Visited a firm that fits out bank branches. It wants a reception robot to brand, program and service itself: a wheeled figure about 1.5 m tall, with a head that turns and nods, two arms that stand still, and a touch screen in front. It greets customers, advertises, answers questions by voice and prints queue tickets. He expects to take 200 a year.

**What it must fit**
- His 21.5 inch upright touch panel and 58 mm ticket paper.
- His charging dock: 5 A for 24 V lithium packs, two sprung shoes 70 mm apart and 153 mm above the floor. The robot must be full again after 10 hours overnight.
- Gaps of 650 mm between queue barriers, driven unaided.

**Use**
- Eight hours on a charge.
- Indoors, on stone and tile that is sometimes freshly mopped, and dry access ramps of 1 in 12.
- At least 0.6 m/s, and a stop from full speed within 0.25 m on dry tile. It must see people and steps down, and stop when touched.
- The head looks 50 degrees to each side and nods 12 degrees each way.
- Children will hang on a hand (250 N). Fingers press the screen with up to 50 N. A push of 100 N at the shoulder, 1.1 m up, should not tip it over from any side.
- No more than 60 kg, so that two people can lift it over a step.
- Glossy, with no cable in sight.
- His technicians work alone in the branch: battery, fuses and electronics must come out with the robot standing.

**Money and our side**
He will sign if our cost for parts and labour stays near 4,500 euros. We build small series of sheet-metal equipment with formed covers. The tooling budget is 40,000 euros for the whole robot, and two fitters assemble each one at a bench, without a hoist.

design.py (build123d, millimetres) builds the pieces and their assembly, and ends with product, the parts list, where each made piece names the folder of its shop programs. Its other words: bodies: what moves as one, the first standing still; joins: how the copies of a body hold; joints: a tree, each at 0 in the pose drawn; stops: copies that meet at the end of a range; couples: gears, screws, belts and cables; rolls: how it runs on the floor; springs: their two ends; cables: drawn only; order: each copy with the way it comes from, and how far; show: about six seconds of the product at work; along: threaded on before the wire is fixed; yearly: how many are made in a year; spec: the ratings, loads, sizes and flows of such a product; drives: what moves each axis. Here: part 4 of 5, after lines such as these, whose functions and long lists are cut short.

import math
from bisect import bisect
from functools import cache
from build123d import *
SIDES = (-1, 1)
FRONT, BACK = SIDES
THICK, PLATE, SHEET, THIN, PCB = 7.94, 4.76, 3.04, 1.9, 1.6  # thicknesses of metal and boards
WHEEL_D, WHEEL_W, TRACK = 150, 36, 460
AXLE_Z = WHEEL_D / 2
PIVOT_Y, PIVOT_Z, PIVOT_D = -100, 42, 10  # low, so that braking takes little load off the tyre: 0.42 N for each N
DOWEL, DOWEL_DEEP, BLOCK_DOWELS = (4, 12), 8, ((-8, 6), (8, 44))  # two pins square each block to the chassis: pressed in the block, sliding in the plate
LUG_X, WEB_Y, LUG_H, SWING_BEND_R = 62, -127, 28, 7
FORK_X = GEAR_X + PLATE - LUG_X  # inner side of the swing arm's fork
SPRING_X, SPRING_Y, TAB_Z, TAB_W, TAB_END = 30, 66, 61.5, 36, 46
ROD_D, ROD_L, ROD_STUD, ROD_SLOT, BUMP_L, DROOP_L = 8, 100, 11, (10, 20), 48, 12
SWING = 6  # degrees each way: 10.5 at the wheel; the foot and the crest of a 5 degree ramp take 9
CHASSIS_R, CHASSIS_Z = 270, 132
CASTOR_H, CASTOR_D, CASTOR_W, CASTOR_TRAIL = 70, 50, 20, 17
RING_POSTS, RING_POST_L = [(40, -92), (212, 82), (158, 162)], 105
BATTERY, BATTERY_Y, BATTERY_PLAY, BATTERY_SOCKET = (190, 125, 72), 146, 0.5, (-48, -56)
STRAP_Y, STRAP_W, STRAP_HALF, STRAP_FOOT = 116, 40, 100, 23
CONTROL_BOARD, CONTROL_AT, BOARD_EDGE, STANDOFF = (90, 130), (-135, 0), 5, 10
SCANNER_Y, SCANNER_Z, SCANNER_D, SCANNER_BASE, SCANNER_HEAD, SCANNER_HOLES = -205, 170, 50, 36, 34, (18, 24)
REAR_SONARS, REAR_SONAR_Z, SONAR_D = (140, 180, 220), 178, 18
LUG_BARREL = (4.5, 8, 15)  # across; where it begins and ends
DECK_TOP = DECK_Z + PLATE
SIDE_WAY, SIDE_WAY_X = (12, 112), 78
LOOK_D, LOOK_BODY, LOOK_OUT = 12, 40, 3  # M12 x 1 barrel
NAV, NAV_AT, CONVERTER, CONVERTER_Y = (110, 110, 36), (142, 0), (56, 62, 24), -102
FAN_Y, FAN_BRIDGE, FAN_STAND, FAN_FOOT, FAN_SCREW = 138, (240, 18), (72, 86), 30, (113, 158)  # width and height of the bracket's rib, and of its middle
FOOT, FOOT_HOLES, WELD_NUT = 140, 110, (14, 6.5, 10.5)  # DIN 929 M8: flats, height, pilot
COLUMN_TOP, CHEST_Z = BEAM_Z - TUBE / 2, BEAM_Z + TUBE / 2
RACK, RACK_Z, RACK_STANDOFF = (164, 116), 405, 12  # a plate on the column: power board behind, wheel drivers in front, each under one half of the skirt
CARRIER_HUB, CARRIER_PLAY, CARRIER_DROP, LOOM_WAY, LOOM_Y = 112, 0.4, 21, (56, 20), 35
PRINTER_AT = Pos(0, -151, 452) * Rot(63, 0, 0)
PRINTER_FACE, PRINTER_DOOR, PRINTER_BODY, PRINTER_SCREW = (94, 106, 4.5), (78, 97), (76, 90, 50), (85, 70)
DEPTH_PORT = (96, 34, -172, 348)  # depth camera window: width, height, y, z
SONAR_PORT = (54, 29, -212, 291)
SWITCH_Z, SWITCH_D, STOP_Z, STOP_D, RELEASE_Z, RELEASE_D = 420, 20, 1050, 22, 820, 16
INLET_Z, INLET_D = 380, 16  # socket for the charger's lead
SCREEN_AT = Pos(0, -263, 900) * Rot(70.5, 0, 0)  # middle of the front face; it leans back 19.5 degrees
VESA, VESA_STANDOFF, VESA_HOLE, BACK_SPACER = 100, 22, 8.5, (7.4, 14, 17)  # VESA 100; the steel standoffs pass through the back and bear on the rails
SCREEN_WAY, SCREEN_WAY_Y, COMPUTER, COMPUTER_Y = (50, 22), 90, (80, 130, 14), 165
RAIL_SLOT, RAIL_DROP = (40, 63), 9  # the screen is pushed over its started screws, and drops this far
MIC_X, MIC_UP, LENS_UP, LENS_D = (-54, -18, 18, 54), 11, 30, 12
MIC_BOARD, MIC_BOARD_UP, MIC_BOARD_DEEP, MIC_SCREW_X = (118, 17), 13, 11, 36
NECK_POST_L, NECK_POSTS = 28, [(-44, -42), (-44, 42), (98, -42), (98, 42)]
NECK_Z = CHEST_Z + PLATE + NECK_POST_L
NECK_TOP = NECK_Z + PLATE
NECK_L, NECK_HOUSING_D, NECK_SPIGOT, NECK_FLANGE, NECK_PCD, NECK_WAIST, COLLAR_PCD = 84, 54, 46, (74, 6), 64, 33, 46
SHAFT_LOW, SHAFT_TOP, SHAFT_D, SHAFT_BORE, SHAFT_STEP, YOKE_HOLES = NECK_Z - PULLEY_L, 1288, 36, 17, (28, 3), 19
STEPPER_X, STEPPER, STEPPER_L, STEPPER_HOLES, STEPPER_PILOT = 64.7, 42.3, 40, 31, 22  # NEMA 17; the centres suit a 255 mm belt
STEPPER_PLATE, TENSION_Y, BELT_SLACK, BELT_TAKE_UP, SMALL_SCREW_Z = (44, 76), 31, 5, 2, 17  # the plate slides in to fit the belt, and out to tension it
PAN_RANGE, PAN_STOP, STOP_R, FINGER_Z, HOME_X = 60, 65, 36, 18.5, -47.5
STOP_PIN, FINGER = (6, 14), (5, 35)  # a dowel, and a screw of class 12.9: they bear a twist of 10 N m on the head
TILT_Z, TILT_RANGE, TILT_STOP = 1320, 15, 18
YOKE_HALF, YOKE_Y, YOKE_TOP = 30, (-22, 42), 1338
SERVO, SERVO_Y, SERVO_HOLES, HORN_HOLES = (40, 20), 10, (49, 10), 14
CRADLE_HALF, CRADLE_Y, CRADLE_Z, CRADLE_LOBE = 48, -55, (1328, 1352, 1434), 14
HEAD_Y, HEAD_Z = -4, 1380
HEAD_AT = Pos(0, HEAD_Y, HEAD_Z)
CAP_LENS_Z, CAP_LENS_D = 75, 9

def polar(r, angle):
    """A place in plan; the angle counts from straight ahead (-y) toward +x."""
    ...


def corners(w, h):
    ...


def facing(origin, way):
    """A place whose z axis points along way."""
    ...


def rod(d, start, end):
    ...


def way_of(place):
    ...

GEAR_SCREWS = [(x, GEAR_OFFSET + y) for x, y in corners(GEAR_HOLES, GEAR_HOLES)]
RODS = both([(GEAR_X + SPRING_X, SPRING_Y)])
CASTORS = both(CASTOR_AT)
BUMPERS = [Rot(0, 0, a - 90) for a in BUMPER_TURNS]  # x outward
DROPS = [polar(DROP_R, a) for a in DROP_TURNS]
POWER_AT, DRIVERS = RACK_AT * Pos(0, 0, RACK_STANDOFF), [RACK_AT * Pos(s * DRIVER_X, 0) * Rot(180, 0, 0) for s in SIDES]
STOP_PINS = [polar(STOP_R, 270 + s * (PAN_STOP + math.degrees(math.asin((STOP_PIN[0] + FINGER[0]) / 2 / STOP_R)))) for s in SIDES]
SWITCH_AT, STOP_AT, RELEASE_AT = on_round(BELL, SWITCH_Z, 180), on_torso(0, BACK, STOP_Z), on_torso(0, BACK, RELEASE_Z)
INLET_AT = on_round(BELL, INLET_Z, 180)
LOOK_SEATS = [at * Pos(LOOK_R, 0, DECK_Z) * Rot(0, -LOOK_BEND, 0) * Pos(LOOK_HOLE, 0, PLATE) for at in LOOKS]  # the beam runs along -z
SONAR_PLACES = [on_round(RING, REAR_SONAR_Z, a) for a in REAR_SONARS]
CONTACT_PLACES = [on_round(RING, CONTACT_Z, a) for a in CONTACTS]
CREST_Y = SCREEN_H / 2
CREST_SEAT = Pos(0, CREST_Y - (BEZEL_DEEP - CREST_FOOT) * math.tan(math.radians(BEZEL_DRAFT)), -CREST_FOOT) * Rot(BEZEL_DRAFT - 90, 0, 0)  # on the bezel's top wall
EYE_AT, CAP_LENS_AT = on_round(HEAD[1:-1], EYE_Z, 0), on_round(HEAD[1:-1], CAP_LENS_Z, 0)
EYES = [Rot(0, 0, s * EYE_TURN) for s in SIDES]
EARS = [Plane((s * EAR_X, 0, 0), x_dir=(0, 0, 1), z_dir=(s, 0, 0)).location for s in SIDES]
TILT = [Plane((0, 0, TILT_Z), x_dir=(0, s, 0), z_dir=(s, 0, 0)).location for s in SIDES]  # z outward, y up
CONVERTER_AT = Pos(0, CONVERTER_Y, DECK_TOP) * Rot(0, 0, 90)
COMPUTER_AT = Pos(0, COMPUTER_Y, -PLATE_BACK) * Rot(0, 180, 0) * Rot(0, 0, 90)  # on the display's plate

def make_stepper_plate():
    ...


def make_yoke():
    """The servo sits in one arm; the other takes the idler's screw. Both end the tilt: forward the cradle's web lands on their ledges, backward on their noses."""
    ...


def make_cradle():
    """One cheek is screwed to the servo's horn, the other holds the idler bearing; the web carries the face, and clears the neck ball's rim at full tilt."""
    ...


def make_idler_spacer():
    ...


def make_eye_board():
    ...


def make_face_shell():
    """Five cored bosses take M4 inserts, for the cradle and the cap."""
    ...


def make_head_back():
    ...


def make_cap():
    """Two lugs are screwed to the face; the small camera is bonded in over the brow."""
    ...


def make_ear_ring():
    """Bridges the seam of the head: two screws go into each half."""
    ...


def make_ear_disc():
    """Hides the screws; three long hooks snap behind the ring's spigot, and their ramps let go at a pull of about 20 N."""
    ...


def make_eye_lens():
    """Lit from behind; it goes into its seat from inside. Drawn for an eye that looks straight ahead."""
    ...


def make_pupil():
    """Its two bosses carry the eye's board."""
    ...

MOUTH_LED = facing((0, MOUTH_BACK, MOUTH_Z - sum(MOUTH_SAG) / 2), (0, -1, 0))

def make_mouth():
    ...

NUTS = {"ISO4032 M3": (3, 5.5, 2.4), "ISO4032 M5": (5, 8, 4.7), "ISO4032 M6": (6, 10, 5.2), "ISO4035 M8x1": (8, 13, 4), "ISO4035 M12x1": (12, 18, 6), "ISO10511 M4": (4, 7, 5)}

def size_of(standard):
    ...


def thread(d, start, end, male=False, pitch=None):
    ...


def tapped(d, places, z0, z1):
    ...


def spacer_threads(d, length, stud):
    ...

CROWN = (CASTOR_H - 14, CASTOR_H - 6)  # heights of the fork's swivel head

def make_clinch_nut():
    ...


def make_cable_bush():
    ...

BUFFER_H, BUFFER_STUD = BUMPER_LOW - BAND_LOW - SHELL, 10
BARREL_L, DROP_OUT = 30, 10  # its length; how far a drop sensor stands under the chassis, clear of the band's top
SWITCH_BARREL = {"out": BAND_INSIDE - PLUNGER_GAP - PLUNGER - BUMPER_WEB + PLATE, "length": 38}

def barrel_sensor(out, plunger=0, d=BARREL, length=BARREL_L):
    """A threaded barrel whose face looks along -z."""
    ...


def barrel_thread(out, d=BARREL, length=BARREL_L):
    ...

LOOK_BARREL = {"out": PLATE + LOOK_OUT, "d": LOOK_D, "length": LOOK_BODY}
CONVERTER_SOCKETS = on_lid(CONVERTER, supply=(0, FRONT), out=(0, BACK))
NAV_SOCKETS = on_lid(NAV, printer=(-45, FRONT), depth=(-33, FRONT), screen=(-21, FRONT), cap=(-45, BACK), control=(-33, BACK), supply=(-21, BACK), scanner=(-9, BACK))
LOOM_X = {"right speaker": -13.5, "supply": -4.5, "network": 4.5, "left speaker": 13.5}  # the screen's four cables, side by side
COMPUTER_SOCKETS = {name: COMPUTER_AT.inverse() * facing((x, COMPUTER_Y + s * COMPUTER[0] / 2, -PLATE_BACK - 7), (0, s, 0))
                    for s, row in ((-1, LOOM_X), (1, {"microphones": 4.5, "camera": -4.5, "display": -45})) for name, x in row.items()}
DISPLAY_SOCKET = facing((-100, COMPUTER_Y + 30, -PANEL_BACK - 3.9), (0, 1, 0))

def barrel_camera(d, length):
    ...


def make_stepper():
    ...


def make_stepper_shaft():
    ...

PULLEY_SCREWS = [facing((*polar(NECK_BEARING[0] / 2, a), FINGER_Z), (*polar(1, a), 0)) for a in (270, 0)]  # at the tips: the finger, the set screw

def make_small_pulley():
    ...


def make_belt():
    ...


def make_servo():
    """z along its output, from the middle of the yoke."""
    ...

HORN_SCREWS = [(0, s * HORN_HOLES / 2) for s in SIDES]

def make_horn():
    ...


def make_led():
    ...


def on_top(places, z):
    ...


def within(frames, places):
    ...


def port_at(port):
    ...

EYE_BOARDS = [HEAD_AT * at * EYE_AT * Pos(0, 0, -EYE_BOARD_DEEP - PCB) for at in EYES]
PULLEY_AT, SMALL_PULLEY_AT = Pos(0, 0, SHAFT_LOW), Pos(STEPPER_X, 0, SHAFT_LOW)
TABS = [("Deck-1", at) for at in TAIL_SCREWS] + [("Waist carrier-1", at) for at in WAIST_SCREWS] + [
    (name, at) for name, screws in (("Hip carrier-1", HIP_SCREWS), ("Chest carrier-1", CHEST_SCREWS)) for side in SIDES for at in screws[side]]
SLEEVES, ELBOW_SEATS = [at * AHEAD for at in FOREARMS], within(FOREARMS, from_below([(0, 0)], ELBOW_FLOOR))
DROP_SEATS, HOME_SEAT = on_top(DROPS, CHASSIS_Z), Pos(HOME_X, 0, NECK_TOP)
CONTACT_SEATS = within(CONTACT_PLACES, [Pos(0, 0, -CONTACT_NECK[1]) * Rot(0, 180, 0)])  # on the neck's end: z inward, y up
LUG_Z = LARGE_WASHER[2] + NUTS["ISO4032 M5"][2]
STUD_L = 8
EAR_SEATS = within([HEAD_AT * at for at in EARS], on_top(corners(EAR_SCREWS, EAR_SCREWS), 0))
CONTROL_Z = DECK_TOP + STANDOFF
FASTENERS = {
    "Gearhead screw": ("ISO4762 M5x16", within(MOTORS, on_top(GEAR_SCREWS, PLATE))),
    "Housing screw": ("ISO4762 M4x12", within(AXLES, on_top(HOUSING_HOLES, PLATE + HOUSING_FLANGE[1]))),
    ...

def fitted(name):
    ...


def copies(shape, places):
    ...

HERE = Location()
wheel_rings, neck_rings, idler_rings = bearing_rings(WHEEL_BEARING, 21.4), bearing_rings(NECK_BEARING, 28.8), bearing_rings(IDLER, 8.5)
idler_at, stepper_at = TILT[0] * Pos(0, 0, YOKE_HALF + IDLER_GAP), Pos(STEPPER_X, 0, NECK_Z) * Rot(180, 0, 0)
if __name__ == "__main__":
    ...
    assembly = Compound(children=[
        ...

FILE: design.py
        SMALL_PULLEY_AT * make_small_pulley(),  # Small pulley-1
        PULLEY_AT * Pos(0, 0, 2.5) * make_belt(),  # Belt-1
        Pos(0, 0, NECK_Z - PLATE) * make_stepper_plate(),  # Stepper plate-1
        stepper_at * make_stepper(),  # Stepper-1
        stepper_at * make_stepper_shaft(),  # Stepper shaft-1
        *copies(rod(STOP_PIN[0], (0, 0, 0), (0, 0, STOP_PIN[1])), on_top(STOP_PINS, NECK_TOP - STOP_PIN[1])),  # Stop pin
        HOME_SEAT * barrel_sensor(PLATE),  # Home sensor-1
        HERE * make_yoke(),  # Yoke-1
        *copies(make_cable_bush(), [Pos(0, 0, SHAFT_TOP + SHEET), Pos(0, 0, CHEST_Z + PLATE)]),  # Cable bush
        TILT[0] * facing((0, 0, YOKE_HALF - SHEET), (0, 0, -1)) * make_clinch_nut(),  # Idler nut-1
        TILT[1] * make_servo(),  # Servo-1
        TILT[1] * make_horn(),  # Servo horn-1
        TILT[0] * Pos(0, 0, YOKE_HALF) * make_idler_spacer(),  # Idler spacer-1
        idler_at * idler_rings[0],  # Idler bearing inner-1
        idler_at * idler_rings[1],  # Idler bearing outer-1
        HERE * make_cradle(),  # Cradle-1
        # head
        HEAD_AT * make_face_shell(),  # Face-1
        HEAD_AT * make_head_back(),  # Head back-1
        HEAD_AT * make_cap(),  # Cap-1
        HEAD_AT * CAP_LENS_AT * barrel_camera(CAP_LENS_D, 14),  # Cap camera-1
        *copies(make_ear_ring(), within([HEAD_AT], EARS)),  # Ear ring
        *copies(make_ear_disc(), within([HEAD_AT], EARS)),  # Ear disc
        *copies(make_eye_lens(), within([HEAD_AT], EYES)),  # Eye lens
        *copies(make_pupil(), within([HEAD_AT], EYES)),  # Pupil
        *copies(make_eye_board(), EYE_BOARDS),  # Eye board
        HEAD_AT * make_mouth(),  # Mouth-1
        HEAD_AT * MOUTH_LED * Pos(0, 0, -1) * make_led(),  # Mouth LED-1
        # fasteners
        *fitted("Gearhead screw"),  # Gearhead screw
        *fitted("Housing screw"),  # Housing screw
        *fitted("Coupling screw"),  # Coupling screw
        *fitted("Wheel screw"),  # Wheel screw
        *fitted("Block screw"),  # Block screw
        *fitted("Rod nut"),  # Rod nut
        *fitted("Leg screw"),  # Leg screw
        *fitted("Post screw"),  # Post screw
        *fitted("Bumper screw"),  # Bumper screw
        *fitted("Mount nut"),  # Mount nut
        *fitted("Sensor nut"),  # Sensor nut
        *fitted("Step sensor nut"),  # Step sensor nut
        *fitted("Tray screw"),  # Tray screw
        *fitted("Band screw"),  # Band screw
        *fitted("Foot screw"),  # Foot screw
        *fitted("Stand screw"),  # Stand screw
        *fitted("Unit screw"),  # Unit screw
        *fitted("Scanner screw"),  # Scanner screw
        *fitted("Board screw"),  # Board screw
        *fitted("Contact nut"),  # Contact nut
        *fitted("Ring screw"),  # Ring screw
        *fitted("Column screw"),  # Column screw
        *fitted("Speaker screw"),  # Speaker screw
        *fitted("Fan screw"),  # Fan screw
        *fitted("Panel nut"),  # Panel nut
        *fitted("Printer screw"),  # Printer screw
        *fitted("Sensor screw"),  # Sensor screw
        *fitted("Skirt screw"),  # Skirt screw
        *fitted("Torso screw"),  # Torso screw
        *fitted("Computer nut"),  # Computer nut
        *fitted("VESA screw"),  # VESA screw
        *fitted("Back screw"),  # Back screw
        *fitted("Rail screw"),  # Rail screw
        *fitted("Crest screw"),  # Crest screw
        *fitted("Microphone screw"),  # Microphone screw
        *fitted("Lid screw"),  # Lid screw
        *fitted("Arm insert"),  # Arm insert
        *fitted("Arm screw"),  # Arm screw
        *fitted("Elbow screw"),  # Elbow screw
        *fitted("Neck plate screw"),  # Neck plate screw
        *fitted("Neck housing screw"),  # Neck housing screw
        *fitted("Stepper screw"),  # Stepper screw
        *fitted("Tension screw"),  # Tension screw
        *fitted("Stop finger"),  # Stop finger
        *fitted("Big pulley screw"),  # Big pulley screw
        *fitted("Small pulley screw"),  # Small pulley screw
        *fitted("Collar screw"),  # Collar screw
        *fitted("Yoke screw"),  # Yoke screw
        *fitted("Servo screw"),  # Servo screw
        *fitted("Horn screw"),  # Horn screw
        *fitted("Idler screw"),  # Idler screw
        *fitted("Face insert"),  # Face insert
        *fitted("Face screw"),  # Face screw
        *fitted("Cap screw"),  # Cap screw
        *fitted("Eye screw"),  # Eye screw
        *fitted("Ear insert"),  # Ear insert
        *fitted("Ear screw"),  # Ear screw
    ])


# ================================================================ the product
WHITE, ORANGE, BLACK = "#f3f3f1 paint", "#e8732f paint", "black plastic"
MILD, STRONG, FREE, ALU, ALU_SHEET = "mild steel S235", "structural steel S355", "free-cutting steel 11SMnPb30", "aluminium 6061-T6", "aluminium 5052-H32"
POWDER, ZINC, ANODISED = "dark grey paint", "zinc steel", "aluminium"
MADE = {
    ("ABS", WHITE): ["Base ring", "Skirt front", "Skirt back", "Screen bezel", "Screen back", "Face", "Head back", "Collar", "Hand", "Left upper arm", "Right upper arm"],
    ("ABS", ORANGE): ["Bumper band", "Torso front", "Torso back", "Cap", "Forearm"],
    ("ABS", BLACK): ["Slot liner"],
    ("PA12", WHITE): ["Printer pod", "Sensor housing", "Camera pod", "Camera pod lid", "Cable hood", "Neck ball", "Ear disc"],
    ("PA12", ORANGE): ["Ear ring", "Window rim"],
    ("PA12", "white plastic"): ["Seam strip", "Belt strip", "Hip strip", "Waist strip", "Screen boss", "Speaker panel"],
    ("PA12", "black paint"): ["Pupil"],
    ("resin", "#9deef2 plastic"): ["Eye lens"],
    ("resin", "#f7dc8c plastic"): ["Mouth"],
    ("acrylic", BLACK): ["Camera window"],  # passes infrared
    ("foam", "black foam"): ["Display gasket"],
    (MILD, POWDER): ["Chassis", "Deck", "Column foot", "Column", "Shoulder beam", "Waist carrier", "Hip carrier", "Chest carrier", "Screen bracket", "Screen rail", "Scanner stand", "Electrics plate"],
    (STRONG, ZINC): ["Left swing arm", "Right swing arm"],
    (MILD, ZINC): ["Bumper bracket", "Battery strap", "Battery tray", "Fan bracket", "Neck plate", "Stepper plate"],
    ("steel C45", "blackened steel"): ["Axle", "Pivot pin", "Coupling"],
    (FREE, ZINC): ["Post", "Axle spacer", "Idler spacer"],
    ("spring steel", "blackened steel"): ["Spring"],
    (ALU, ANODISED): ["Bearing housing", "Pivot block", "Castor leg", "Neck housing", "Neck shaft", "Elbow core"],
    (ALU_SHEET, ANODISED): ["Yoke", "Cradle", "Display plate"],
    ("brass C360", "nickel"): ["Charging contact"],
    ("FR4", "green plastic"): ["Power board", "Control board", "Microphone board", "Eye board"],
}


def unit(name, material, finish, grams, threads=()):
    return {"bought": name, "material": material, "finish": finish, "grams": grams, **({"threads": threads} if threads else {})}


GEARMOTOR = "brushless geared motor 24 V 60 W, 30:1, 80 frame, with Hall sensors, 500 line encoder and spring-applied brake 24 V 5 W, 0.15 N m"
WHEEL, CASTOR = "drive wheel 150 x 36, rubber on aluminium, keyed bore 15", "swivel castor 50 with M10 stem, polyurethane tread"
STEPPER_UNIT, SERVO_UNIT = "stepper motor NEMA 17, 0.4 N m, 1.5 A", "metal geared servo 5 V, 2.5 N m, with disc horn"
STOP_UNIT, SWITCH_UNIT = "latching emergency stop button 22 mm, two NC contacts, 24 V 5 A", "round rocker switch 20 mm, 24 V 20 A"
SONAR_UNIT, RELEASE_UNIT = "ultrasonic sensor M18 x 1, 5 V, 1.5 m", "momentary push button 16 mm, 24 V 2 A"
INLET_UNIT = "panel socket GX16, 3 poles, 30 V 7 A"
COVER_SCREW = unit("flanged button head screw ISO 7380-2 M4 x 10", "steel", ZINC, 1.4, [thread(4, (0, 0, 0), (0, 0, -10), True)])
BOUGHT = {
    "Gearmotor": unit(GEARMOTOR, "aluminium", "dark grey paint", 1900, tapped(5, GEAR_SCREWS, 0, -14)),
    "Gearmotor shaft": unit(GEARMOTOR, "steel", "steel", 27),
    "Coupling key": unit("parallel key DIN 6885 A 3 x 3 x 10", "steel", "steel", 0.7),
    "Wheel key": unit("parallel key DIN 6885 A 5 x 5 x 22", "steel", "steel", 4),
    "Wheel bearing inner": {"bought": "BEARING 6202"}, "Wheel bearing outer": {"bought": "BEARING 6202"},
    "Neck bearing inner": {"bought": "BEARING 6805"}, "Neck bearing outer": {"bought": "BEARING 6805"},
    "Idler bearing inner": {"bought": "BEARING 625"}, "Idler bearing outer": {"bought": "BEARING 625"},
    "Wheel hub": unit(WHEEL, "aluminium", "aluminium", 390), "Tyre": unit(WHEEL, "rubber", "black rubber", 240),
    "Wheel washer": unit("large washer DIN 440 M6", "steel", ZINC, 5),
    "Pivot bush": unit("flanged plain bush 10 x 12 x 12", "sintered bronze", "bronze", 4),
    "Pin clip": {"bought": "DIN6799 8"}, "Block dowel": {"bought": f"ISO2338 {DOWEL[0]}x{DOWEL[1]}"},
    "Spring rod": unit("shoulder screw ISO 7379 8 x 100, M6", "steel", "blackened steel", 46, [thread(6, (0, 0, 0), (0, 0, ROD_STUD), True)]),
    "Bump stop": unit("rubber hollow spring 14 x 8 x 48", "rubber", "black rubber", 6),
    "Droop stop": unit("rubber hollow spring 22 x 8 x 12", "rubber", "black rubber", 5),
    "Castor stem": unit(CASTOR, "steel", ZINC, 55, [thread(10, (0, 0, CASTOR_H), (0, 0, CASTOR_H + 15), True)]),
    "Castor fork": unit(CASTOR, "steel", ZINC, 115), "Castor wheel": unit(CASTOR, "polyurethane", "grey plastic", 48),
    "Rubber mount": unit("rubber bobbin mount 15 x 30, 40 Shore A, M4 male and female", "rubber", "black rubber", 11,
                         [thread(4, (0, 0, 0), (0, 0, 6)), thread(4, (0, 0, BUFFER_H), (0, 0, BUFFER_H + BUFFER_STUD), True)]),
    "Band stop": unit("self-adhesive rubber buffer 16 x 14", "rubber", "black rubber", 3.3),
    "Bumper switch": unit("long plunger door switch M8 x 1, 5 V, normally closed, 1 mm pre-travel, 22 mm travel", "brass", BLACK, 15, barrel_thread(**SWITCH_BARREL)),
    "Drop sensor": unit("narrow-beam infrared sensor M8 x 1, 5 V, 150 mm", "brass", BLACK, 10, barrel_thread(DROP_OUT)),
    "Step sensor": unit("time-of-flight infrared sensor M12 x 1, 5 V, 600 mm", "brass", BLACK, 20, barrel_thread(**LOOK_BARREL)),
    "Home sensor": unit("flush inductive proximity sensor M8 x 1, 5 V, 2 mm", "brass", BLACK, 10, barrel_thread(PLATE)),
    "Battery": unit("lithium battery pack 24 V 25 Ah with protection board and thermistor", "ABS", "#2b5ea7 plastic", 3600),
    "Battery pad": unit("self-adhesive soft foam pad 170 x 40 x 6", "foam", "black foam", 3),
    "Weld nut": unit("hexagon weld nut DIN 929 M8", "steel", POWDER, 5, tapped(8, [(0, 0)], -0.9, WELD_NUT[1])),
    "Wheel driver": unit("brushless motor driver 24 V 10 A, RS-485", "aluminium", "black paint", 190),
    "Converter": unit("DC converter 24 V to 12 V, 10 A", "aluminium", "aluminium", 170),
    "Board spacer": unit("hexagon spacer M3 x 10, male and female", "brass", "brass", 2, spacer_threads(3, STANDOFF, 4.5)),
    "Ring spacer": unit("hexagon spacer M4 x 105, male and female", "steel", ZINC, 45, spacer_threads(4, RING_POST_L, 6)),
    "Neck spacer": unit("hexagon spacer M4 x 28, male and female", "steel", ZINC, 10, spacer_threads(4, NECK_POST_L, 6)),
    "Laser scanner": unit("laser scanner 12 V 2 W, 25 m", "PC", BLACK, 130, tapped(3, corners(*SCANNER_HOLES), 0, 6)),
    "Rear sonar": unit(SONAR_UNIT, "ABS", BLACK, 12, [thread(SONAR_D, (0, 0, 0), (0, 0, -12), True, 1)]),
    "Rear sonar nut": unit(SONAR_UNIT, "PA6", BLACK, 1, [thread(SONAR_D, (0, 0, 0), (0, 0, -4), pitch=1)]),
    "Motor grommet": unit("grommet for a 22 mm hole in 5 mm plate", "rubber", "black rubber", 1.5),
    "Sensor grommet": unit("grommet for a 12 mm hole in 5 mm plate", "rubber", "black rubber", 0.7),
    "Column grommet": unit("grommet for a 20 mm hole in 2 mm sheet", "rubber", "black rubber", 1),
    "Nose grommet": unit("grommet for an 11 mm hole in 5 mm plate", "rubber", "black rubber", 0.6),
    "Side grommet": unit("grommet strip for 5 mm plate, 240 long", "rubber", "black rubber", 3),
    "Loom grommet": unit("grommet strip for 5 mm plate, 135 long", "rubber", "black rubber", 1.8),
    "Cable bush": unit("push-in cable bush for a 17 mm hole", "TPE", "black rubber", 0.8),
    "Cover washer": unit("self-adhesive nylon spacer washer 4.3 x 9 x 1.5", "PA6", "white plastic", 0.1),
    "Front sonar": unit("twin ultrasonic sensor 5 V, 1.5 m", "ABS", BLACK, 20),
    "Depth camera": unit("depth camera, USB 5 V 2 W", "aluminium", BLACK, 75),
    "Face camera": unit("barrel camera 12 mm, 2 megapixel, USB 5 V", "ABS", BLACK, 6),
    "Cap camera": unit("barrel camera 9 mm, USB 5 V", "ABS", BLACK, 3),
    "Navigation computer": unit("fanless computer 12 V 10 W", "aluminium", "black paint", 480),
    "Screen computer": unit("Android computer 12 V 5 W, quad core, wireless LAN, audio amplifier, four-channel I2S microphone input with echo cancelling", "aluminium", "aluminium", 160),
    "Display": unit("21.5 inch LCD module with bonded touch glass, 12 V 18 W", "glass", "#fbfbfd plastic", 2600),
    "Display tape": unit("double-sided acrylic foam tape 25 x 1, 400 long", "foam", "grey foam", 8),
    "VESA standoff": {"bought": f"STANDOFF M4x{VESA_STANDOFF}"}, "Computer stud": {"bought": f"STUD M3x{STUD_L}"}, "Rail nut": {"bought": "CLINCH M5"},
    "Board standoff": {"bought": f"STANDOFF M3x{RACK_STANDOFF}"},
    "Back spacer": unit("nylon spacer 7.4 x 14 x 17", "PA6", "white plastic", 2.1),
    "Contact wave washer": {"bought": "DIN137 M8"},
    **dict.fromkeys(("Contact washer", "Elbow washer"), unit("large washer ISO 7093 M5", "steel", ZINC, 1.5)),
    "Contact lug": unit("crimp ring terminal DIN 46234 5-2.5, tinned", "copper", "nickel", 1),
    "Contact lock washer": unit("conical lock washer DIN 6796 M5", "steel", ZINC, 0.7),
    "Microphone seal": unit("self-adhesive foam ring 3 x 7 x 1.5", "foam", "black foam", 0.01),
    "Skirt screw": COVER_SCREW, "Torso screw": COVER_SCREW,
    "Printer": unit("58 mm thermal panel printer 12 V", "ABS", "#e6e6e6 plastic", 230, tapped(3, corners(*PRINTER_SCREW), 0, PRINTER_FACE[2] - 0.6)),
    "Speaker": unit("loudspeaker 50 mm in a closed box, 4 ohm 5 W", "ABS", BLACK, 125),
    "Speaker seal": unit("self-adhesive foam ring 46 x 54 x 3", "foam", "black foam", 0.2),
    "Charging socket": unit(INLET_UNIT, "zinc", "nickel", 12, [thread(INLET_D, (0, 0, 0), (0, 0, -10), True, 1)]),
    "Charging socket nut": unit(INLET_UNIT, "zinc", "nickel", 3, [thread(INLET_D, (0, 0, 0), (0, 0, -4), pitch=1)]),
    "Fan": unit("fan 60 x 15, 12 V 1.2 W", "PBT", BLACK, 35),
    "Main switch": unit(SWITCH_UNIT, "PA6", BLACK, 10, [thread(SWITCH_D, (0, 0, 0), (0, 0, -10), True, 1)]),
    "Main switch nut": unit(SWITCH_UNIT, "PA6", BLACK, 1, [thread(SWITCH_D, (0, 0, 0), (0, 0, -4), pitch=1)]),
    "Stop button": unit(STOP_UNIT, "PA6", "red plastic", 45, [thread(STOP_D, (0, 0, 0), (0, 0, -12), True, 1)]),
    "Stop button nut": unit(STOP_UNIT, "PA6", BLACK, 2, [thread(STOP_D, (0, 0, 0), (0, 0, -5), pitch=1)]),
    "Release button": unit(RELEASE_UNIT, "PA6", BLACK, 8, [thread(RELEASE_D, (0, 0, 0), (0, 0, -12), True, 1)]),
    "Release button nut": unit(RELEASE_UNIT, "PA6", BLACK, 1, [thread(RELEASE_D, (0, 0, 0), (0, 0, -4), pitch=1)]),
    "Big pulley": unit("timing pulley HTD 3M, 60 teeth, bored 25, stepped and tapped to order", "aluminium", "aluminium", 95,
                       [thread(FINGER[0], at.position, (at * Pos(0, 0, 7.5)).position) for at in PULLEY_SCREWS]),
    "Small pulley": unit("timing pulley HTD 3M, 20 teeth, bore 5", "aluminium", "aluminium", 13, [thread(3, (2.5, 0, SMALL_SCREW_Z), (7.5, 0, SMALL_SCREW_Z))]),
    "Belt": unit("timing belt HTD 255-3M-9", "rubber", "black rubber", 6),
    "Stepper": unit(STEPPER_UNIT, "steel", "black paint", 270, tapped(3, corners(STEPPER_HOLES, STEPPER_HOLES), 0, -4.5)),
    "Stepper shaft": unit(STEPPER_UNIT, "steel", "steel", 8),
    "Stop pin": {"bought": "ISO2338 6x14"}, "Idler nut": {"bought": "CLINCH M5"},
    "Servo": unit(SERVO_UNIT, "aluminium", BLACK, 62), "Servo horn": unit(SERVO_UNIT, "aluminium", "aluminium", 6, tapped(3, HORN_SCREWS, CRADLE_HALF, 43.5)),
    "Mouth LED": {"bought": "LED 5"},
}
PIECES = {
    **{name: {"folder": name.lower().replace(" ", "_"), "material": material, "finish": finish} for (material, finish), names in MADE.items() for name in names},
    **{name: {"bought": standard} for name, (standard, _) in FASTENERS.items()},
    **BOUGHT,
}


def each(name, count, lot=0):
    """Copies of a piece: the first count, or a later lot of as many."""
    return [f"{name}-{lot * count + k + 1}" for k in range(count)]


def put(names, way=(0, 0, 1), travel=150):
    return {"put": names if isinstance(names, list) else [names], "from": [round(v, 5) for v in way], "travel": travel}


def screw(name, first=1, last=None, travel=None):
    """Steps that drive these copies of a fastener, one step for each direction."""
    standard, places = FASTENERS[name]
    steps = {}
    for k in range(first, (last or len(places)) + 1):
        steps.setdefault(tuple(round(v, 5) + 0.0 for v in way_of(places[k - 1])), []).append(f"{name}-{k}")
    return [put(names, way, travel or (12 if standard in NUTS else size_of(standard)[1] + 2)) for way, names in steps.items()]


def group(name, steps, way=(0, 0, 1), travel=200):
    return [{"group": name, "steps": steps}, put("@" + name, way, travel)]


def on_contacts(*names):
    return [put(c, way_of(at), 22) for name in names for c, at in zip(each(name, 2), CONTACT_SEATS)]


DOWNWARD, AHEAD_WAY, BEHIND_WAY = (0, 0, -1), (0, -1, 0), (0, 1, 0)
SIDE_NAMES = ("right", "left")
BODIES, JOINTS, JOINS, DRIVES, STOPS, SPRINGS, DRIVE_ORDER, ARM_ORDER, CASTOR_ORDER, BUMPER_ORDER = {"frame": ["Chassis-1"]}, [], [], [], [], [], [], [], [], []

for k, (s, side) in enumerate(zip(SIDES, SIDE_NAMES)):
    one = lambda *names: [f"{name}-{k + 1}" for name in names]
    arm, out, inward = f"{side.title()} swing arm-1", (s, 0, 0), (-s, 0, 0)
    inner, outer, bushes, keys, spacers, dowels = (each(name, 2, k) for name in ("Wheel bearing inner", "Wheel bearing outer", "Pivot bush", "Coupling key", "Axle spacer", "Block dowel"))
    swing, suspension = f"{side} swing arm", f"{side} suspension"  # each arm follows the floor by itself, on its own pin, spring and stops
    BODIES[swing] = [arm, *one("Gearmotor", "Bearing housing", "Pivot pin", "Pin clip"), *outer, *each("Gearhead screw", 4, k), *each("Housing screw", 4, k)]
    BODIES[f"{side} wheel"] = [*one("Gearmotor shaft", "Coupling", "Coupling screw", "Axle", "Wheel key", "Wheel hub", "Tyre", "Wheel washer", "Wheel screw"), *inner, *keys, *spacers]
    JOINTS += [{"name": suspension, "type": "hinge", "on": "frame", "moves": swing, "at": [s * (FORK_X + LUG_X / 2), PIVOT_Y, PIVOT_Z], "axis": [1, 0, 0], "range": [-SWING, SWING]},
               {"name": f"{side} wheel", "type": "hinge", "on": swing, "moves": f"{side} wheel", "at": [s * TRACK / 2, 0, AXLE_Z], "axis": [1, 0, 0]}]
    STOPS += [{"joint": suspension, "at": at, "between": [arm, *one(stop)]} for at, stop in ((-SWING, "Droop stop"), (SWING, "Bump stop"))]
    SPRINGS += [{"copy": f"Spring-{k + 1}", "from": [swing, [*RODS[k], TAB_Z + PLATE]], "to": ["frame", [*RODS[k], CHASSIS_Z]]}]
    DRIVES += [{"joint": f"{side} wheel", "by": one("Gearmotor", "Gearmotor shaft"), "rated": 4.3, "peak": 8, "speed": 600, "brake": True}]  # a 0.191 N m, 3000 rpm motor behind 30:1 gears of 75% efficiency; its brake holds 4.5 N m
    JOINS += [[c, *one("Bearing housing"), "press"] for c in outer] + [[c, *one("Axle"), "press"] for c in inner] + [[c, *one("Pivot block"), "press"] for c in bushes + dowels]
    JOINS += [[*one(stop, "Spring rod"), "press"] for stop in ("Bump stop", "Droop stop")]
    DRIVE_ORDER += group(f"{side} drive", [
        put(one("Gearmotor", "Gearmotor shaft")), put(keys[0], travel=10), put(one("Coupling"), out, 40), *screw("Coupling screw", k + 1, k + 1), put(arm, out, 80),
        *screw("Gearhead screw", 4 * k + 1, 4 * k + 4),
        *group(f"{side} hub", [put(one("Bearing housing")), put([inner[0], outer[0]], inward, 60),
                               *group(f"{side} axle", [put(one("Axle")), put(keys[1], travel=10)], inward, 120), put(spacers[0], out, 70),
                               put([inner[1], outer[1]], out, 60), put(spacers[1], out, 50)], out, 60),
        *screw("Housing screw", 4 * k + 1, 4 * k + 4), put(one("Wheel key"), travel=10), put(one("Wheel hub", "Tyre"), out, 60), put(one("Wheel washer"), out, 10),
        *screw("Wheel screw", k + 1, k + 1),
        *group(f"{side} pivot", [put(one("Pivot block")), put(bushes[0], inward, 20), put(bushes[1], out, 20), put(dowels, travel=15)], travel=60),
        put(one("Pivot pin"), inward, 80), put(one("Pin clip"), DOWNWARD, 20), put(one("Bump stop"), travel=30), put(one("Spring"), travel=90)], DOWNWARD)
    DRIVE_ORDER += [*screw("Block screw", 1 + k, 1 + k), *screw("Block screw", 3 + k, 3 + k), *group(f"{side} rod", [put(one("Spring rod")), put(one("Droop stop"), travel=120)], DOWNWARD, 130)]
    JOINS += [[c, f"{side.title()} upper arm-1", "press"] for c in each("Arm insert", 2, k)] + [[*one("Elbow core"), f"{side.title()} upper arm-1", "glue"]]
    ARM_ORDER += group(f"{side} arm", [put(f"{side.title()} upper arm-1"), *screw("Arm insert", 2 * k + 1, 2 * k + 2), put(one("Elbow core"), DOWNWARD, 120), put(one("Forearm"), DOWNWARD, 60),
                                       put(one("Elbow washer"), DOWNWARD, 20), *screw("Elbow screw", k + 1, k + 1), put(one("Hand"), way_of(SLEEVES[k]), 40)], out, 120)

for k, (x, y) in enumerate(CASTORS):
    fork, wheel = f"castor fork {k + 1}", f"castor wheel {k + 1}"
    BODIES[fork], BODIES[wheel] = [f"Castor fork-{k + 1}"], [f"Castor wheel-{k + 1}"]
    JOINTS += [{"name": f"castor swivel {k + 1}", "type": "hinge", "on": "frame", "moves": fork, "at": [x, y, sum(CROWN) / 2], "axis": [0, 0, 1]},
               {"name": f"castor roll {k + 1}", "type": "hinge", "on": fork, "moves": wheel, "at": [x, y + CASTOR_TRAIL, CASTOR_D / 2], "axis": [1, 0, 0]}]
    CASTOR_ORDER += [put([f"Castor {part}-{k + 1}" for part in ("stem", "fork", "wheel")], DOWNWARD, 60)]

for k, at in enumerate(BUMPERS):
    JOINS += [[f"Band stop-{k + 1}", f"Bumper bracket-{k + 1}", "glue"]]
    BUMPER_ORDER += group(f"bumper bracket {k + 1}", [put(f"Bumper bracket-{k + 1}"), put(f"Rubber mount-{k + 1}", DOWNWARD, 20), *screw("Mount nut", k + 1, k + 1),
                                                      put(f"Bumper switch-{k + 1}", -Plane(at).x_dir, 40), *screw("Sensor nut", 2 * k + 1, 2 * k + 2, 35),
                                                      put(f"Band stop-{k + 1}", Plane(at).x_dir, 10)], DOWNWARD, 130)
HOME_NUT = len(FASTENERS["Sensor nut"][1])

BODIES["pan rotor"] = ["Stepper shaft-1", "Small pulley-1", "Small pulley screw-1"]
BODIES["neck"] = ["Neck shaft-1", *each("Neck bearing inner", 2), "Big pulley-1", "Stop finger-1", "Big pulley screw-1", "Yoke-1", "Cable bush-1", *each("Yoke screw", 4), "Servo-1", *each("Servo screw", 4),
                  "Idler nut-1", "Idler spacer-1", "Idler bearing inner-1", "Idler screw-1"]
BODIES["head"] = ["Cradle-1", "Servo horn-1", *each("Horn screw", 2), "Idler bearing outer-1", "Face-1", *each("Face insert", 5), *each("Face screw", 3), "Head back-1", "Cap-1", "Cap camera-1", "Mouth-1", "Mouth LED-1",
                  *(c for name in ("Cap screw", "Ear ring", "Ear disc", "Eye lens", "Pupil", "Eye board") for c in each(name, 2)), *each("Eye screw", 4), *each("Ear insert", 8), *each("Ear screw", 8)]
JOINTS += [{"name": "head pan", "type": "hinge", "on": "frame", "moves": "neck", "at": [0, 0, NECK_Z + NECK_L / 2], "axis": [0, 0, 1], "range": [-PAN_RANGE, PAN_RANGE]},
           {"name": "pan motor", "type": "hinge", "on": "frame", "moves": "pan rotor", "at": [STEPPER_X, 0, NECK_Z], "axis": [0, 0, 1]},
           {"name": "head tilt", "type": "hinge", "on": "neck", "moves": "head", "at": [0, 0, TILT_Z], "axis": [1, 0, 0], "range": [-TILT_RANGE, TILT_RANGE]}]
DRIVES += [{"joint": "head pan", "by": ["Stepper-1", "Stepper shaft-1"], "rated": 0.8, "peak": 1.1, "speed": 60, "brake": False},  # a 0.4 N m stepper behind the 3:1 belt
           {"joint": "head tilt", "by": ["Servo-1", "Servo horn-1"], "rated": 1, "peak": 2.5, "speed": 45, "brake": False}]

# MIG fillets on the mast, projection welds on the nuts; methacrylate adhesive on the covers; gasket, seals, pad, band stops and cover washers are self-adhesive
JOINS += [["Column-1", other, "weld"] for other in ("Column foot-1", "Waist carrier-1", "Hip carrier-1", "Shoulder beam-1", "Electrics plate-1", *each("Screen bracket", 2))]
JOINS += [["Shoulder beam-1", "Chest carrier-1", "weld"], ["Battery pad-1", "Battery strap-1", "glue"], *([c, "Deck-1", "weld"] for c in each("Weld nut", 4))]
JOINS += [[c, "Skirt front-1", "glue"] for c in ("Printer pod-1", "Sensor housing-1", *each("Seam strip", 2), *each("Belt strip", 2))]
JOINS += [[c, "Torso front-1", "glue"] for c in ("Speaker panel-1", *each("Hip strip", 2), *each("Waist strip", 2))] + [["Sensor housing-1", c, "snap"] for c in each("Nose grommet", 2)]
JOINS += [[c, host, "glue"] for c in each("Display tape", 2) for host in ("Display-1", "Display plate-1")] + [[c, "Microphone board-1", "glue"] for c in each("Microphone seal", 4)]
JOINS += [[c, f"Screen bracket-{k // 2 + 1}", "press"] for k, c in enumerate(each("Rail nut", 4))] + [[c, "Speaker panel-1", "glue"] for c in each("Speaker seal", 2)]
JOINS += [[c, "Screen bezel-1", "glue"] for c in ("Display gasket-1", *each("Screen boss", 8))]
JOINS += [[c, "Face-1", "glue"] for c in ("Mouth-1", *each("Eye lens", 2))] + [[*pair, "glue"] for pair in zip(each("Pupil", 2), each("Eye lens", 2))]
JOINS += [[*pair, "glue"] for pair in (("Camera window-1", "Sensor housing-1"), ("Face camera-1", "Camera pod-1"), ("Cap camera-1", "Cap-1"), ("Mouth LED-1", "Mouth-1"),
                                       ("Neck ball-1", "Collar-1"), ("Window rim-1", "Camera window-1"))]
JOINS += [[c, host, "press"] for name, count, host in (("VESA standoff", 4, "Display plate-1"), ("Computer stud", 2, "Display plate-1"), ("Stop pin", 2, "Neck plate-1"),
                                                       ("Board standoff", 4, "Electrics plate-1"), ("Idler bearing outer", 1, "Cradle-1"), ("Idler nut", 1, "Yoke-1"), ("Cable bush", 1, "Yoke-1")) for c in each(name, count)]
JOINS += [["Cable bush-2", "Chest carrier-1", "press"], ["Neck bearing outer-1", "Neck housing-1", "press"], ["Neck bearing inner-2", "Neck shaft-1", "press"]]
JOINS += [["Neck bearing outer-2", "Neck housing-1", "glue"], ["Neck bearing inner-1", "Neck shaft-1", "glue"]]  # retaining compound
EAR_INSERTS = {side: [k + 1 for k, at in enumerate(EAR_SEATS) if (at.position.Y - HEAD_Y) * side > 0] for side in SIDES}
JOINS += [[c, "Face-1", "press"] for c in each("Face insert", 5)]
JOINS += [[f"Ear insert-{k}", half, "press"] for side, half in ((FRONT, "Face-1"), (BACK, "Head back-1")) for k in EAR_INSERTS[side]]
JOINS += [[c, tab, "glue"] for c, (tab, _) in zip(each("Cover washer", len(TABS)), TABS)]
JOINS += [[*pair, "glue"] for pair in zip(each("Hand", 2), each("Forearm", 2))]
JOINS += [["Cable hood-1", c, "glue"] for c in each("Screen bracket", 2)]
JOINS += [[*pair, "snap"] for pair in zip(each("Ear disc", 2), each("Ear ring", 2))]

OUT_OF_SCREEN, OUT_OF_POD = way_of(SCREEN_AT), way_of(PRINTER_AT)
ORDER = [
    put("Chassis-1"), put(each("Motor grommet", 2) + each("Sensor grommet", 6), travel=12), *DRIVE_ORDER, *screw("Rod nut"),
    put(each("Drop sensor", len(DROPS)), DOWNWARD, 30), *screw("Sensor nut", HOME_NUT - len(DROPS), HOME_NUT - 1, 15),
    put(each("Castor leg", 4), DOWNWARD), *screw("Leg screw"), *CASTOR_ORDER, *BUMPER_ORDER, *screw("Bumper screw"),
    put(each("Post", 4)), *screw("Post screw", 1, 4), put(each("Ring spacer", 6)),
    put("Battery tray-1", DOWNWARD), *screw("Tray screw"),
    put("Bumper band-1", DOWNWARD), *screw("Band screw"),
    *group("ring", [put("Base ring-1"), *(put(c, way_of(at), 30) for c, at in zip(each("Rear sonar", 3) + each("Charging contact", 2), SONAR_PLACES + CONTACT_PLACES)),
                    *on_contacts("Contact wave washer", "Contact washer"), *screw("Contact nut", 1, 2, 20), *on_contacts("Contact lug", "Contact lock washer"), *screw("Contact nut", 3, 4),
                    *(put(c, -way_of(at), 25) for c, at in zip(each("Rear sonar nut", 3), SONAR_PLACES))]),
    put("Slot liner-1"), *screw("Ring screw"),

    *group("deck", [put("Deck-1"), put(each("Weld nut", 4), DOWNWARD, 10), put(each("Side grommet", 2) + each("Motor grommet", 2, 1), travel=12), put(each("Nose grommet", 2), AHEAD_WAY, 12),
                    *(put(c, way_of(at), 20) for c, at in zip(each("Step sensor", 2), LOOK_SEATS)), *screw("Step sensor nut", travel=40)]), *screw("Post screw", 5, 8),
    *group("scanner", [put("Scanner stand-1"), put("Laser scanner-1"), *screw("Scanner screw")]), *screw("Stand screw"), put("Converter-1"), *screw("Unit screw", 5, 6),
    *group("mast", [put("Column-1"), put("Waist carrier-1", DOWNWARD, 340), put("Hip carrier-1", travel=400), put("Column foot-1", DOWNWARD), put("Shoulder beam-1"), put("Chest carrier-1"),
                    *(step for k, s in enumerate(SIDES) for step in group(f"screen bracket {k + 1}", [put(f"Screen bracket-{k + 1}"), put(each("Rail nut", 2, k), (-s, 0, 0), 10)], AHEAD_WAY)),
                    *group("electrics plate", [put("Electrics plate-1"), put(each("Board standoff", 4), AHEAD_WAY, 15)], BEHIND_WAY),
                    put([*each("Loom grommet", 4), "Cable bush-2"], travel=12)]),
    *screw("Column screw"), put("Cable hood-1", OUT_OF_SCREEN), put("Column grommet-1", BEHIND_WAY, 10), *(put(c, way_of(at), 10) for c, (_, at) in zip(each("Cover washer", len(TABS)), TABS)),
    put(each("Board spacer", 4), travel=60), put(["Control board-1", "Navigation computer-1"], travel=60), *screw("Board screw", 5, 8), *screw("Unit screw", 7, 8),
    put(each("Wheel driver", 2), AHEAD_WAY), *screw("Unit screw", 1, 4), put("Power board-1", BEHIND_WAY), *screw("Board screw", 1, 4),
    put(each("Neck spacer", 4)),
    *group("neck", [put("Neck plate-1"), put(each("Stop pin", 2), DOWNWARD, 20),
                    *group("neck housing", [put("Neck housing-1"), put(["Neck bearing inner-1", "Neck bearing outer-1"], DOWNWARD, 30)]), *screw("Neck housing screw"),
                    put("Home sensor-1"), *screw("Sensor nut", HOME_NUT, HOME_NUT, 30),
                    *group("neck shaft", [put("Neck shaft-1"), put(["Neck bearing inner-2", "Neck bearing outer-2"], DOWNWARD, 120)], travel=180),
                    put("Big pulley-1", DOWNWARD, 40), *screw("Stop finger"), *screw("Big pulley screw"),
                    *group("pan motor", [put("Stepper plate-1"), put(["Stepper-1", "Stepper shaft-1"]), *screw("Stepper screw"), put("Small pulley-1", DOWNWARD, 40), *screw("Small pulley screw")], DOWNWARD, 80),
                    {"put": ["Belt-1"], "in_place": "wound"}, *screw("Tension screw")]),  # an endless belt: it is slipped on with the stepper slid in
    *screw("Neck plate screw"), put("Collar-1"), *screw("Collar screw"), put("Neck ball-1"),
    {"put": ["Battery-1"], "path": [[0, 0, 130], [0, 200, 0]]},
    *group("strap", [put("Battery strap-1"), put("Battery pad-1", DOWNWARD, 20)], travel=80), *screw("Foot screw", 1, 2),
    *group("fan", [put("Fan bracket-1"), put("Fan-1", AHEAD_WAY, 40), *screw("Fan screw"), *screw("Panel nut")], travel=120), *screw("Foot screw", 3, 4),
    *group("torso front", [put("Torso front-1"), put([*each("Hip strip", 2), *each("Waist strip", 2), "Speaker panel-1"], BEHIND_WAY, 160), put(each("Speaker seal", 2), BEHIND_WAY, 130),
                           put(each("Speaker", 2), BEHIND_WAY, 130), *screw("Speaker screw")], AHEAD_WAY, 300), *screw("Torso screw", 1, 4), *screw("Rail screw"),
    {"group": "screen", "steps": [
        put("Screen bezel-1"), put([*each("Screen boss", 8), "Display gasket-1"], -OUT_OF_SCREEN, 40),
        *group("camera pod", [put("Camera pod-1"), put("Face camera-1", -OUT_OF_SCREEN, 50),
                              *group("microphones", [put("Microphone board-1"), put(each("Microphone seal", 4), OUT_OF_SCREEN, 10)], -OUT_OF_SCREEN, 50), *screw("Microphone screw"),
                              put("Camera pod lid-1", -OUT_OF_SCREEN, 20), *screw("Lid screw")], way_of(SCREEN_AT * CREST_SEAT), 40), *screw("Crest screw"),
        put("Display-1", -OUT_OF_SCREEN, 60), put(each("Display tape", 2), -OUT_OF_SCREEN, 40),
        *group("display plate", [put("Display plate-1"), put(each("VESA standoff", 4) + each("Computer stud", 2), OUT_OF_SCREEN, 25), put("Screen computer-1", -OUT_OF_SCREEN, 40), *screw("Computer nut")],
               -OUT_OF_SCREEN, 60),
        put(each("Back spacer", 4), -OUT_OF_SCREEN, 25), put("Screen back-1", -OUT_OF_SCREEN, 60), *screw("Back screw"), put(each("Screen rail", 2), -OUT_OF_SCREEN, 40), *screw("VESA screw")]},
    {"put": ["@screen"], "path": [list(Plane(SCREEN_AT).y_dir * RAIL_DROP), list(OUT_OF_SCREEN * 200)]},  # hooked on; then its screws are tightened
    *group("torso back", [put("Torso back-1"), put("Stop button-1", way_of(STOP_AT), 60), put("Stop button nut-1", -way_of(STOP_AT), 45),
                          put("Release button-1", way_of(RELEASE_AT), 40), put("Release button nut-1", -way_of(RELEASE_AT), 30)], BEHIND_WAY, 300), *screw("Torso screw", 5, 8),
    {"group": "skirt front", "steps": [
        put("Skirt front-1"), put(each("Seam strip", 2) + each("Belt strip", 2), BEHIND_WAY, 60),
        *group("sensors", [put("Sensor housing-1"), put("Camera window-1", AHEAD_WAY, 60), put("Window rim-1", AHEAD_WAY, 60), put(["Depth camera-1", "Front sonar-1"], BEHIND_WAY, 60),
                           *screw("Sensor screw")], BEHIND_WAY, 280),
        *group("printer", [put("Printer pod-1"), put("Printer-1", OUT_OF_POD, 80), *screw("Printer screw")], OUT_OF_POD, 100)]},
    {"put": ["@skirt front"], "path": [[0, -160, 0], [0, 0, -32], [0, -220, 0]]}, *screw("Skirt screw", 1, 2),  # it passes under the screen and the closed torso, as it does in service
    *group("skirt back", [put("Skirt back-1"), put("Main switch-1", way_of(SWITCH_AT), 40), put("Main switch nut-1", -way_of(SWITCH_AT), 30),
                          put("Charging socket-1", way_of(INLET_AT), 30), put("Charging socket nut-1", -way_of(INLET_AT), 20)], BEHIND_WAY, 300), *screw("Skirt screw", 3, 6),
    *ARM_ORDER, put(each("Arm screw", 4), BEHIND_WAY, 120),
    *group("yoke", [put("Yoke-1"), put("Idler nut-1", (1, 0, 0), 10)]), *screw("Yoke screw"), put("Cable bush-1", travel=15),
    put(["Servo-1", "Servo horn-1"], (1, 0, 0), 60), *screw("Servo screw"),
    *group("face", [put("Face-1"), *screw("Face insert"), *(step for k in EAR_INSERTS[FRONT] for step in screw("Ear insert", k, k)),
                    *(step for k, at in enumerate(EYE_BOARDS) for step in group(f"eye {k + 1}", [
                        put(f"Eye lens-{k + 1}"), put(f"Pupil-{k + 1}", -way_of(at), 30), put(f"Eye board-{k + 1}", -way_of(at), 20), *screw("Eye screw", 2 * k + 1, 2 * k + 2)], -way_of(at), 120)),
                    *group("mouth", [put("Mouth-1"), put("Mouth LED-1", BEHIND_WAY, 15)], BEHIND_WAY, 120),
                    *group("cap", [put("Cap-1"), put("Cap camera-1", way_of(CAP_LENS_AT), 25)], travel=60), *screw("Cap screw"),
                    *group("cradle", [put("Cradle-1"), put(["Idler bearing inner-1", "Idler bearing outer-1"], (-1, 0, 0), 15)], BEHIND_WAY, 100), *screw("Face screw")], AHEAD_WAY),
    *screw("Horn screw"), put("Idler spacer-1", BEHIND_WAY, 100), *screw("Idler screw"),
    *group("head back", [put("Head back-1"), *(step for k in EAR_INSERTS[BACK] for step in screw("Ear insert", k, k))], BEHIND_WAY),
    *(put(c, way_of(at), 30) for c, at in zip(each("Ear ring", 2), EARS)), *screw("Ear screw"), *(put(c, way_of(at), 40) for c, at in zip(each("Ear disc", 2), EARS)),
]

# ================================================================ cables
POWER_PLUGS = {"battery": (-48, 32), "switch": (22, 32), "dock": (50, 32), "charger": (22, 49), "converter": (-58, 11), "right": (-56, -13), "left": (56, -13),
               "right brake": (-54, -25), "left brake": (54, -25), "link": (-22, -49), "stop": (24, -39), "release": (-42, -49)}
BASE_ROW = ["drop 1", "bumper 1", "bumper 6", "bumper 2", "link", "right bus", "left bus", "drop 2", "bumper 3", "sonar 1", "drop 4", "bumper 5", "sonar 3", "sonar 2", "drop 3", "bumper 4"]
CONTROL_PLUGS = {**{name: (34, 6.5 * (k - (len(BASE_ROW) - 1) / 2)) for k, name in enumerate(BASE_ROW)},
                 "supply": (-32, 40), "navigation": (-34, 22), "screen": (-34, -24), "printer": (-34, -40), "fan": (-14, 57), "home": (-2, 57), "stepper": (-8, 43),
                 "serial": (12, 57), "servo": (24, 57), "lights": (14, 43), "step 1": (-2, -59), "step 2": (11, -59), "front sonar": (24, -59), "drop 5": (22, -45.5), "drop 6": (22, -52)}
EYE_PLUGS = {"in": (0, -14), "out": (0, 14)}
SUPPLY_D, MOTOR_D, DATA_D, SENSOR_D = 4.5, 5, 3.5, 2.5


def cable(d, *runs, colour="black"):
    """A run is a list of corners, led by its body's name unless it is on the frame. Corners are rounded; between runs the cable hangs free."""
    through = []
    for run in runs:
        body, points = (run[0], run[1:]) if isinstance(run[0], str) else ("frame", run)
        points = [Vector(p) for p in points]
        legs = [b - a for a, b in zip(points, points[1:])]
        backs = [0, *(4 * d * math.tan(math.radians(a.get_angle(b)) / 2) for a, b in zip(legs, legs[1:])), 0]
        for k, leg in enumerate(legs):
            way, room = leg.normalized(), (leg.length - 1) / max(backs[k] + backs[k + 1], leg.length - 1)
            ends = (points[k] + way * backs[k] * room, points[k + 1] - way * backs[k + 1] * room)
            through += [[body, [round(v, 2) for v in p], [round(v, 3) for v in way]] for p in ends]
    return {"d": d, "finish": f"{colour} rubber", "through": through}


def lead(at, length=None, z=None):
    """From a plug straight out, by a length or up to a height."""
    return [at.position, (at * Pos(0, 0, length or z - at.position.Z)).position]


def at_power(name, length, x=0):
    return lead(POWER_AT * Pos(x, 0, PCB) * Pos(POWER_PLUGS[name]), length)


def at_control(name, z):
    return lead(Pos(*CONTROL_AT, CONTROL_Z + PCB) * Pos(CONTROL_PLUGS[name]), z=z)


def at_nav(name, z):
    return lead(Pos(*NAV_AT, DECK_TOP) * NAV_SOCKETS[name], z=z)[::-1]


def tail(at, deep, length):
    """Into the back of a part whose z axis points outward."""
    return lead(at * facing((0, 0, -deep), (0, 0, -1)), length)[::-1]


def into_base(name, z):
    """From the control board over its edge and down through the deck, to height z."""
    y = CONTROL_PLUGS[name][1]
    return [*at_control(name, 290), *upright(-SIDE_WAY_X, y, 290, z)]


def past_battery(s, z=0):
    """Backward beside the battery, clear of its way out."""
    return [(s * (STRAP_HALF + 5), y, z) for y in (64, 222)]


def at_converter(name, z):
    return lead(CONVERTER_AT * CONVERTER_SOCKETS[name], z=z)[::-1]


def upright(x, y, *heights):
    return [(x, y, z) for z in heights]


def on_display(*points):
    return [(SCREEN_AT * Pos(p)).position for p in points]


def at_computer(name, length):
    return lead(SCREEN_AT * COMPUTER_AT * COMPUTER_SOCKETS[name], length)


def from_screen(name, z):
    """Out of the screen's back, between its brackets and down the column's front to height z."""
    x = LOOM_X[name]
    return [*at_computer(name, COMPUTER_Y - COMPUTER[0] / 2 - SCREEN_WAY_Y + 3), *upright(x, -LOOM_Y, 915, z)]


def up_column(x, y, z):
    """In at the column's back and up inside it to the neck shaft."""
    return [(x, 52, z), (x, y, z), (x, y, SHAFT_LOW)]


def at_eye(k, name, length, x=0):
    return tail(EYE_BOARDS[k] * Pos(x, 0) * Pos(EYE_PLUGS[name]), 0, length)


# The leads of battery, dock and mouth are pairs of single wires; every other cable is sheathed, with as many cores as its plug has pins.
# Ties hold the loom to the column every 150 and beside each plug, and the scanner's and covers' leads have slack to come off; these are not drawn
# Rails: 24 V (seven cells in series, 25.9 V nominal) from the battery, through a 20 A fuse and the main switch.
#   24 V stop circuit, 1 A fuse: each contact of the stop button feeds a channel of its own, A and B, which the processor can break too.
#   24 V drives, 15 A peak: behind a relay of each channel in series; to each wheel driver (7.5 A peak). A closes first, and charges the drivers through a resistor across B.
#     The processor reads channel A and this rail: it finds a welded contact, and after a stop it keeps both channels open until it is reset on the screen.
#   24 V brakes, 0.4 A: through a relay of each channel in series. Without current they close, so also in a reset: 0.15 m from 0.6 m/s at a friction of 0.4, with a delay of 70 ms.
#     The release button on the torso's back lifts them while it is held, through a 0.75 A self-resetting fuse straight from the battery: with a blown fuse too, and with a flat pack from the charger's lead.
#   24 V, 7.5 A fuse: to the converter. The dock, or a lead in the socket on the skirt's back, charges at 5 A; a diode each keeps their contacts dead. On the dock the screen goes dark, and 3.4 A are left: full in about 8 hours.
#   12 V, 10 A, from the converter through the control board: navigation computer and scanner 1 A, screen computer and display 2 A, printer 2 A peak, stepper 0.8 A, fan 0.1 A behind its own fuse.
#   5 V, 3 A, and 3.3 V, made on the control board: servo 2 A peak, face lights 0.2 A, sensors 0.3 A; processor. A relay of channel A cuts the stepper's 12 V and the servo's 5 V.
# Wheel motors and their encoders: each to its driver, which the control board commands over RS-485. Wheel brakes, stop button and release button: a plug each on the power board.
# Pan stepper: A4988 on the control board. Tilt servo, home sensor, bumper switches, step and drop sensors, sonars, face lights and fan: a plug each on the control board.
# Scanner, depth camera, cap camera, printer, control board and screen computer: to the navigation computer. Display, microphones, face camera and speakers: to the screen computer.
# Speeds: 0.6 m/s ahead; 0.3 m/s where the heading sensor finds a slope (it stops in 75 down 5 degrees); 0.1 m/s astern (it stops in 12 on mopped tile, and the drop sensors lead by 46 or more at any slant);
#   0.1 m/s near anything that scanner or sonars see (it stops in 10, and the bumper has 12.5 left once it has tripped).
BATTERY_PLUG = Pos(BATTERY_SOCKET[0], BATTERY_Y + BATTERY_SOCKET[1], CHASSIS_Z + BATTERY[2])
CABLES = [
    *(cable(3.5, [*lead(BATTERY_PLUG * Pos(x, 0), z=RACK_Z - POWER_PLUGS["battery"][1]), *at_power("battery", 20, x)[:1]], colour=c) for x, c in ((-3.6, "black"), (3.6, "red"))),
    cable(6, [*at_power("switch", 30), *tail(SWITCH_AT, 23.8, 30)], colour="red"),
    cable(SUPPLY_D, [*at_power("charger", 50), *tail(INLET_AT, 15.9, 25)], colour="red"),
    cable(DATA_D, [*at_power("stop", 24), *upright(10, LOOM_Y, 510, 900), (STOP_AT * Pos(0, 0, -34)).position - Vector(0, 0, 40), (STOP_AT * Pos(0, 0, -34)).position - Vector(0, 0, 10)]),
    cable(SENSOR_D, [*at_power("release", 20), *upright(0, LOOM_Y, 500, 770), *tail(RELEASE_AT, 24, 30)]),
    *(cable(3, [*at_power("dock", 44 - s * 2.5, s * 2.5), (SIDE_WAY_X, 77 - s * 2.5, 325), *upright(SIDE_WAY_X, 44 - s * 4, 285, 190), *past_battery(s, 190),
                *lead(at * facing((0, LUG_BARREL[2], LUG_Z + LUG_BARREL[0] / 2), (0, 1, 0)), 22)[::-1]], colour=c) for at, s, c in zip(CONTACT_SEATS, (1, -1), ("red", "black"))),
    cable(SUPPLY_D, [*at_power("converter", 25), (-94, 58, 394), (-90, -45, 394), *at_converter("supply", 385)], colour="red"),
    cable(SUPPLY_D, [*at_control("supply", 312), (-120, -35, 312), *at_converter("out", 312)], colour="red"),
    cable(4, [*at_control("link", 440), (-90, 70, 454), *at_power("link", 37)[::-1]], colour="grey"),
    cable(DATA_D, [*lead(Pos(0, SCANNER_Y, 188) * facing(polar(SCANNER_D / 2, 135), polar(1, 135)), 90), *upright(SIDE_WAY_X, -46, 188, 322), *at_nav("scanner", 322)]),
    *(cable(SENSOR_D, [*at_control(f"step {k + 1}", z), (at.position.X / 2, -100, z), *lead(at * Pos(0, 0, LOOK_BODY - PLATE - LOOK_OUT), 22)[::-1]], colour="grey")
      for k, (at, z) in enumerate(zip(LOOK_SEATS, (303, 322)))),
    cable(SUPPLY_D, [*at_control("navigation", 345), (-60, 66, 345), (60, 66, 345), *at_nav("supply", 345)], colour="red"),
    cable(DATA_D, [*at_control("serial", 333), (-60, 58, 333), (60, 58, 333), *at_nav("control", 333)], colour="grey"),
    cable(SENSOR_D, [*at_control("fan", 296), (-70, 102, 296), (-27, 102, 296), (-27, FAN_Y - 15, 296)]),
    cable(SENSOR_D, [*at_control("front sonar", 291), *tail(port_at(SONAR_PORT), 20, 45)], colour="grey"),
    cable(DATA_D, [*tail(port_at(DEPTH_PORT), 30, 30)[::-1], *at_nav("depth", 348)]),
    cable(SUPPLY_D, [*at_control("printer", 335), *tail(PRINTER_AT * Pos(-20, 0), PRINTER_BODY[2], 35)], colour="red"),
    cable(DATA_D, [*tail(PRINTER_AT * Pos(20, 0), PRINTER_BODY[2], 35)[::-1], *at_nav("printer", 385)]),
    cable(SUPPLY_D, [*from_screen("supply", 330), *at_control("screen", 330)[::-1]], colour="red"),
    cable(SUPPLY_D, [*from_screen("network", 345), (95, -28, 350), *at_nav("screen", 350)], colour="blue"),
    cable(DATA_D, [*at_computer("display", 22), *lead(SCREEN_AT * DISPLAY_SOCKET, 32)[::-1]]),
    *(cable(SENSOR_D, [*at_computer(name, 14), *on_display((x, 246, -23), (x, 259, -16), end)])
      for name, x, end in (("microphones", 2, (2, CREST_Y + MIC_UP, -MIC_BOARD_DEEP - PCB - 2)), ("camera", -2, (0, CREST_Y + LENS_UP - LENS_D / 2, -17)))),
    cable(DATA_D, [*at_control("stepper", 352), (-110, 40, 440), (-80, 32, 492), *upright(-10, LOOM_Y, 505, 760), *upright(-20, LOOM_Y + 4, 900, 1060), *upright(-20, 62, 1105, 1140),
                   (20, 62, 1178), (STEPPER_X, 62, 1178), (STEPPER_X, STEPPER / 2, 1178)]),
    cable(SENSOR_D, [*at_control("home", 340), (-108, 50, 440), (-80, 42, 498), *upright(-19, LOOM_Y + 2, 512, 760), *upright(-27, LOOM_Y + 4, 900, 1060), *upright(-27, 62, 1105, 1170),
                     (-38, 40, 1199), *upright(HOME_X, 0, 1199, NECK_Z + BARREL_L)], colour="grey"),
    cable(SENSOR_D, [*at_control("servo", 305), *up_column(4, 3, 305)],
          ["neck", *upright(4, 3, SHAFT_TOP - 10, 1301), *upright(8, 46, 1301, TILT_Z + 2), (8, SERVO_Y + SERVO[0] / 2, TILT_Z + 2)]),
    cable(SENSOR_D, [*at_control("lights", 314), *up_column(-4, 3, 314)], ["neck", *upright(-4, 3, SHAFT_TOP - 10, TILT_Z)],
          ["head", (-20, 20, 1380), (-42, -30, 1380), (-42, -60, 1380), *at_eye(0, "in", 12)]),
    cable(3, [*at_nav("cap", 320)[::-1], *up_column(0, -3.5, 311)], ["neck", *upright(-2, -4, SHAFT_TOP - 10, TILT_Z)],
          ["head", (0, 14, 1400), (0, 0, 1443), *tail(HEAD_AT * CAP_LENS_AT, 14, 6)]),
    cable(SENSOR_D, ["head", *at_eye(0, "out", 16)[::-1], *at_eye(1, "in", 16)]),
    *(cable(1.2, ["head", *at_eye(1, "out", 22, x)[::-1], (8 + x, -68, 1360), *tail(HEAD_AT * MOUTH_LED * Pos(x, 0), 5, 10)], colour=c) for x, c in ((-1, "black"), (1, "red"))),
]
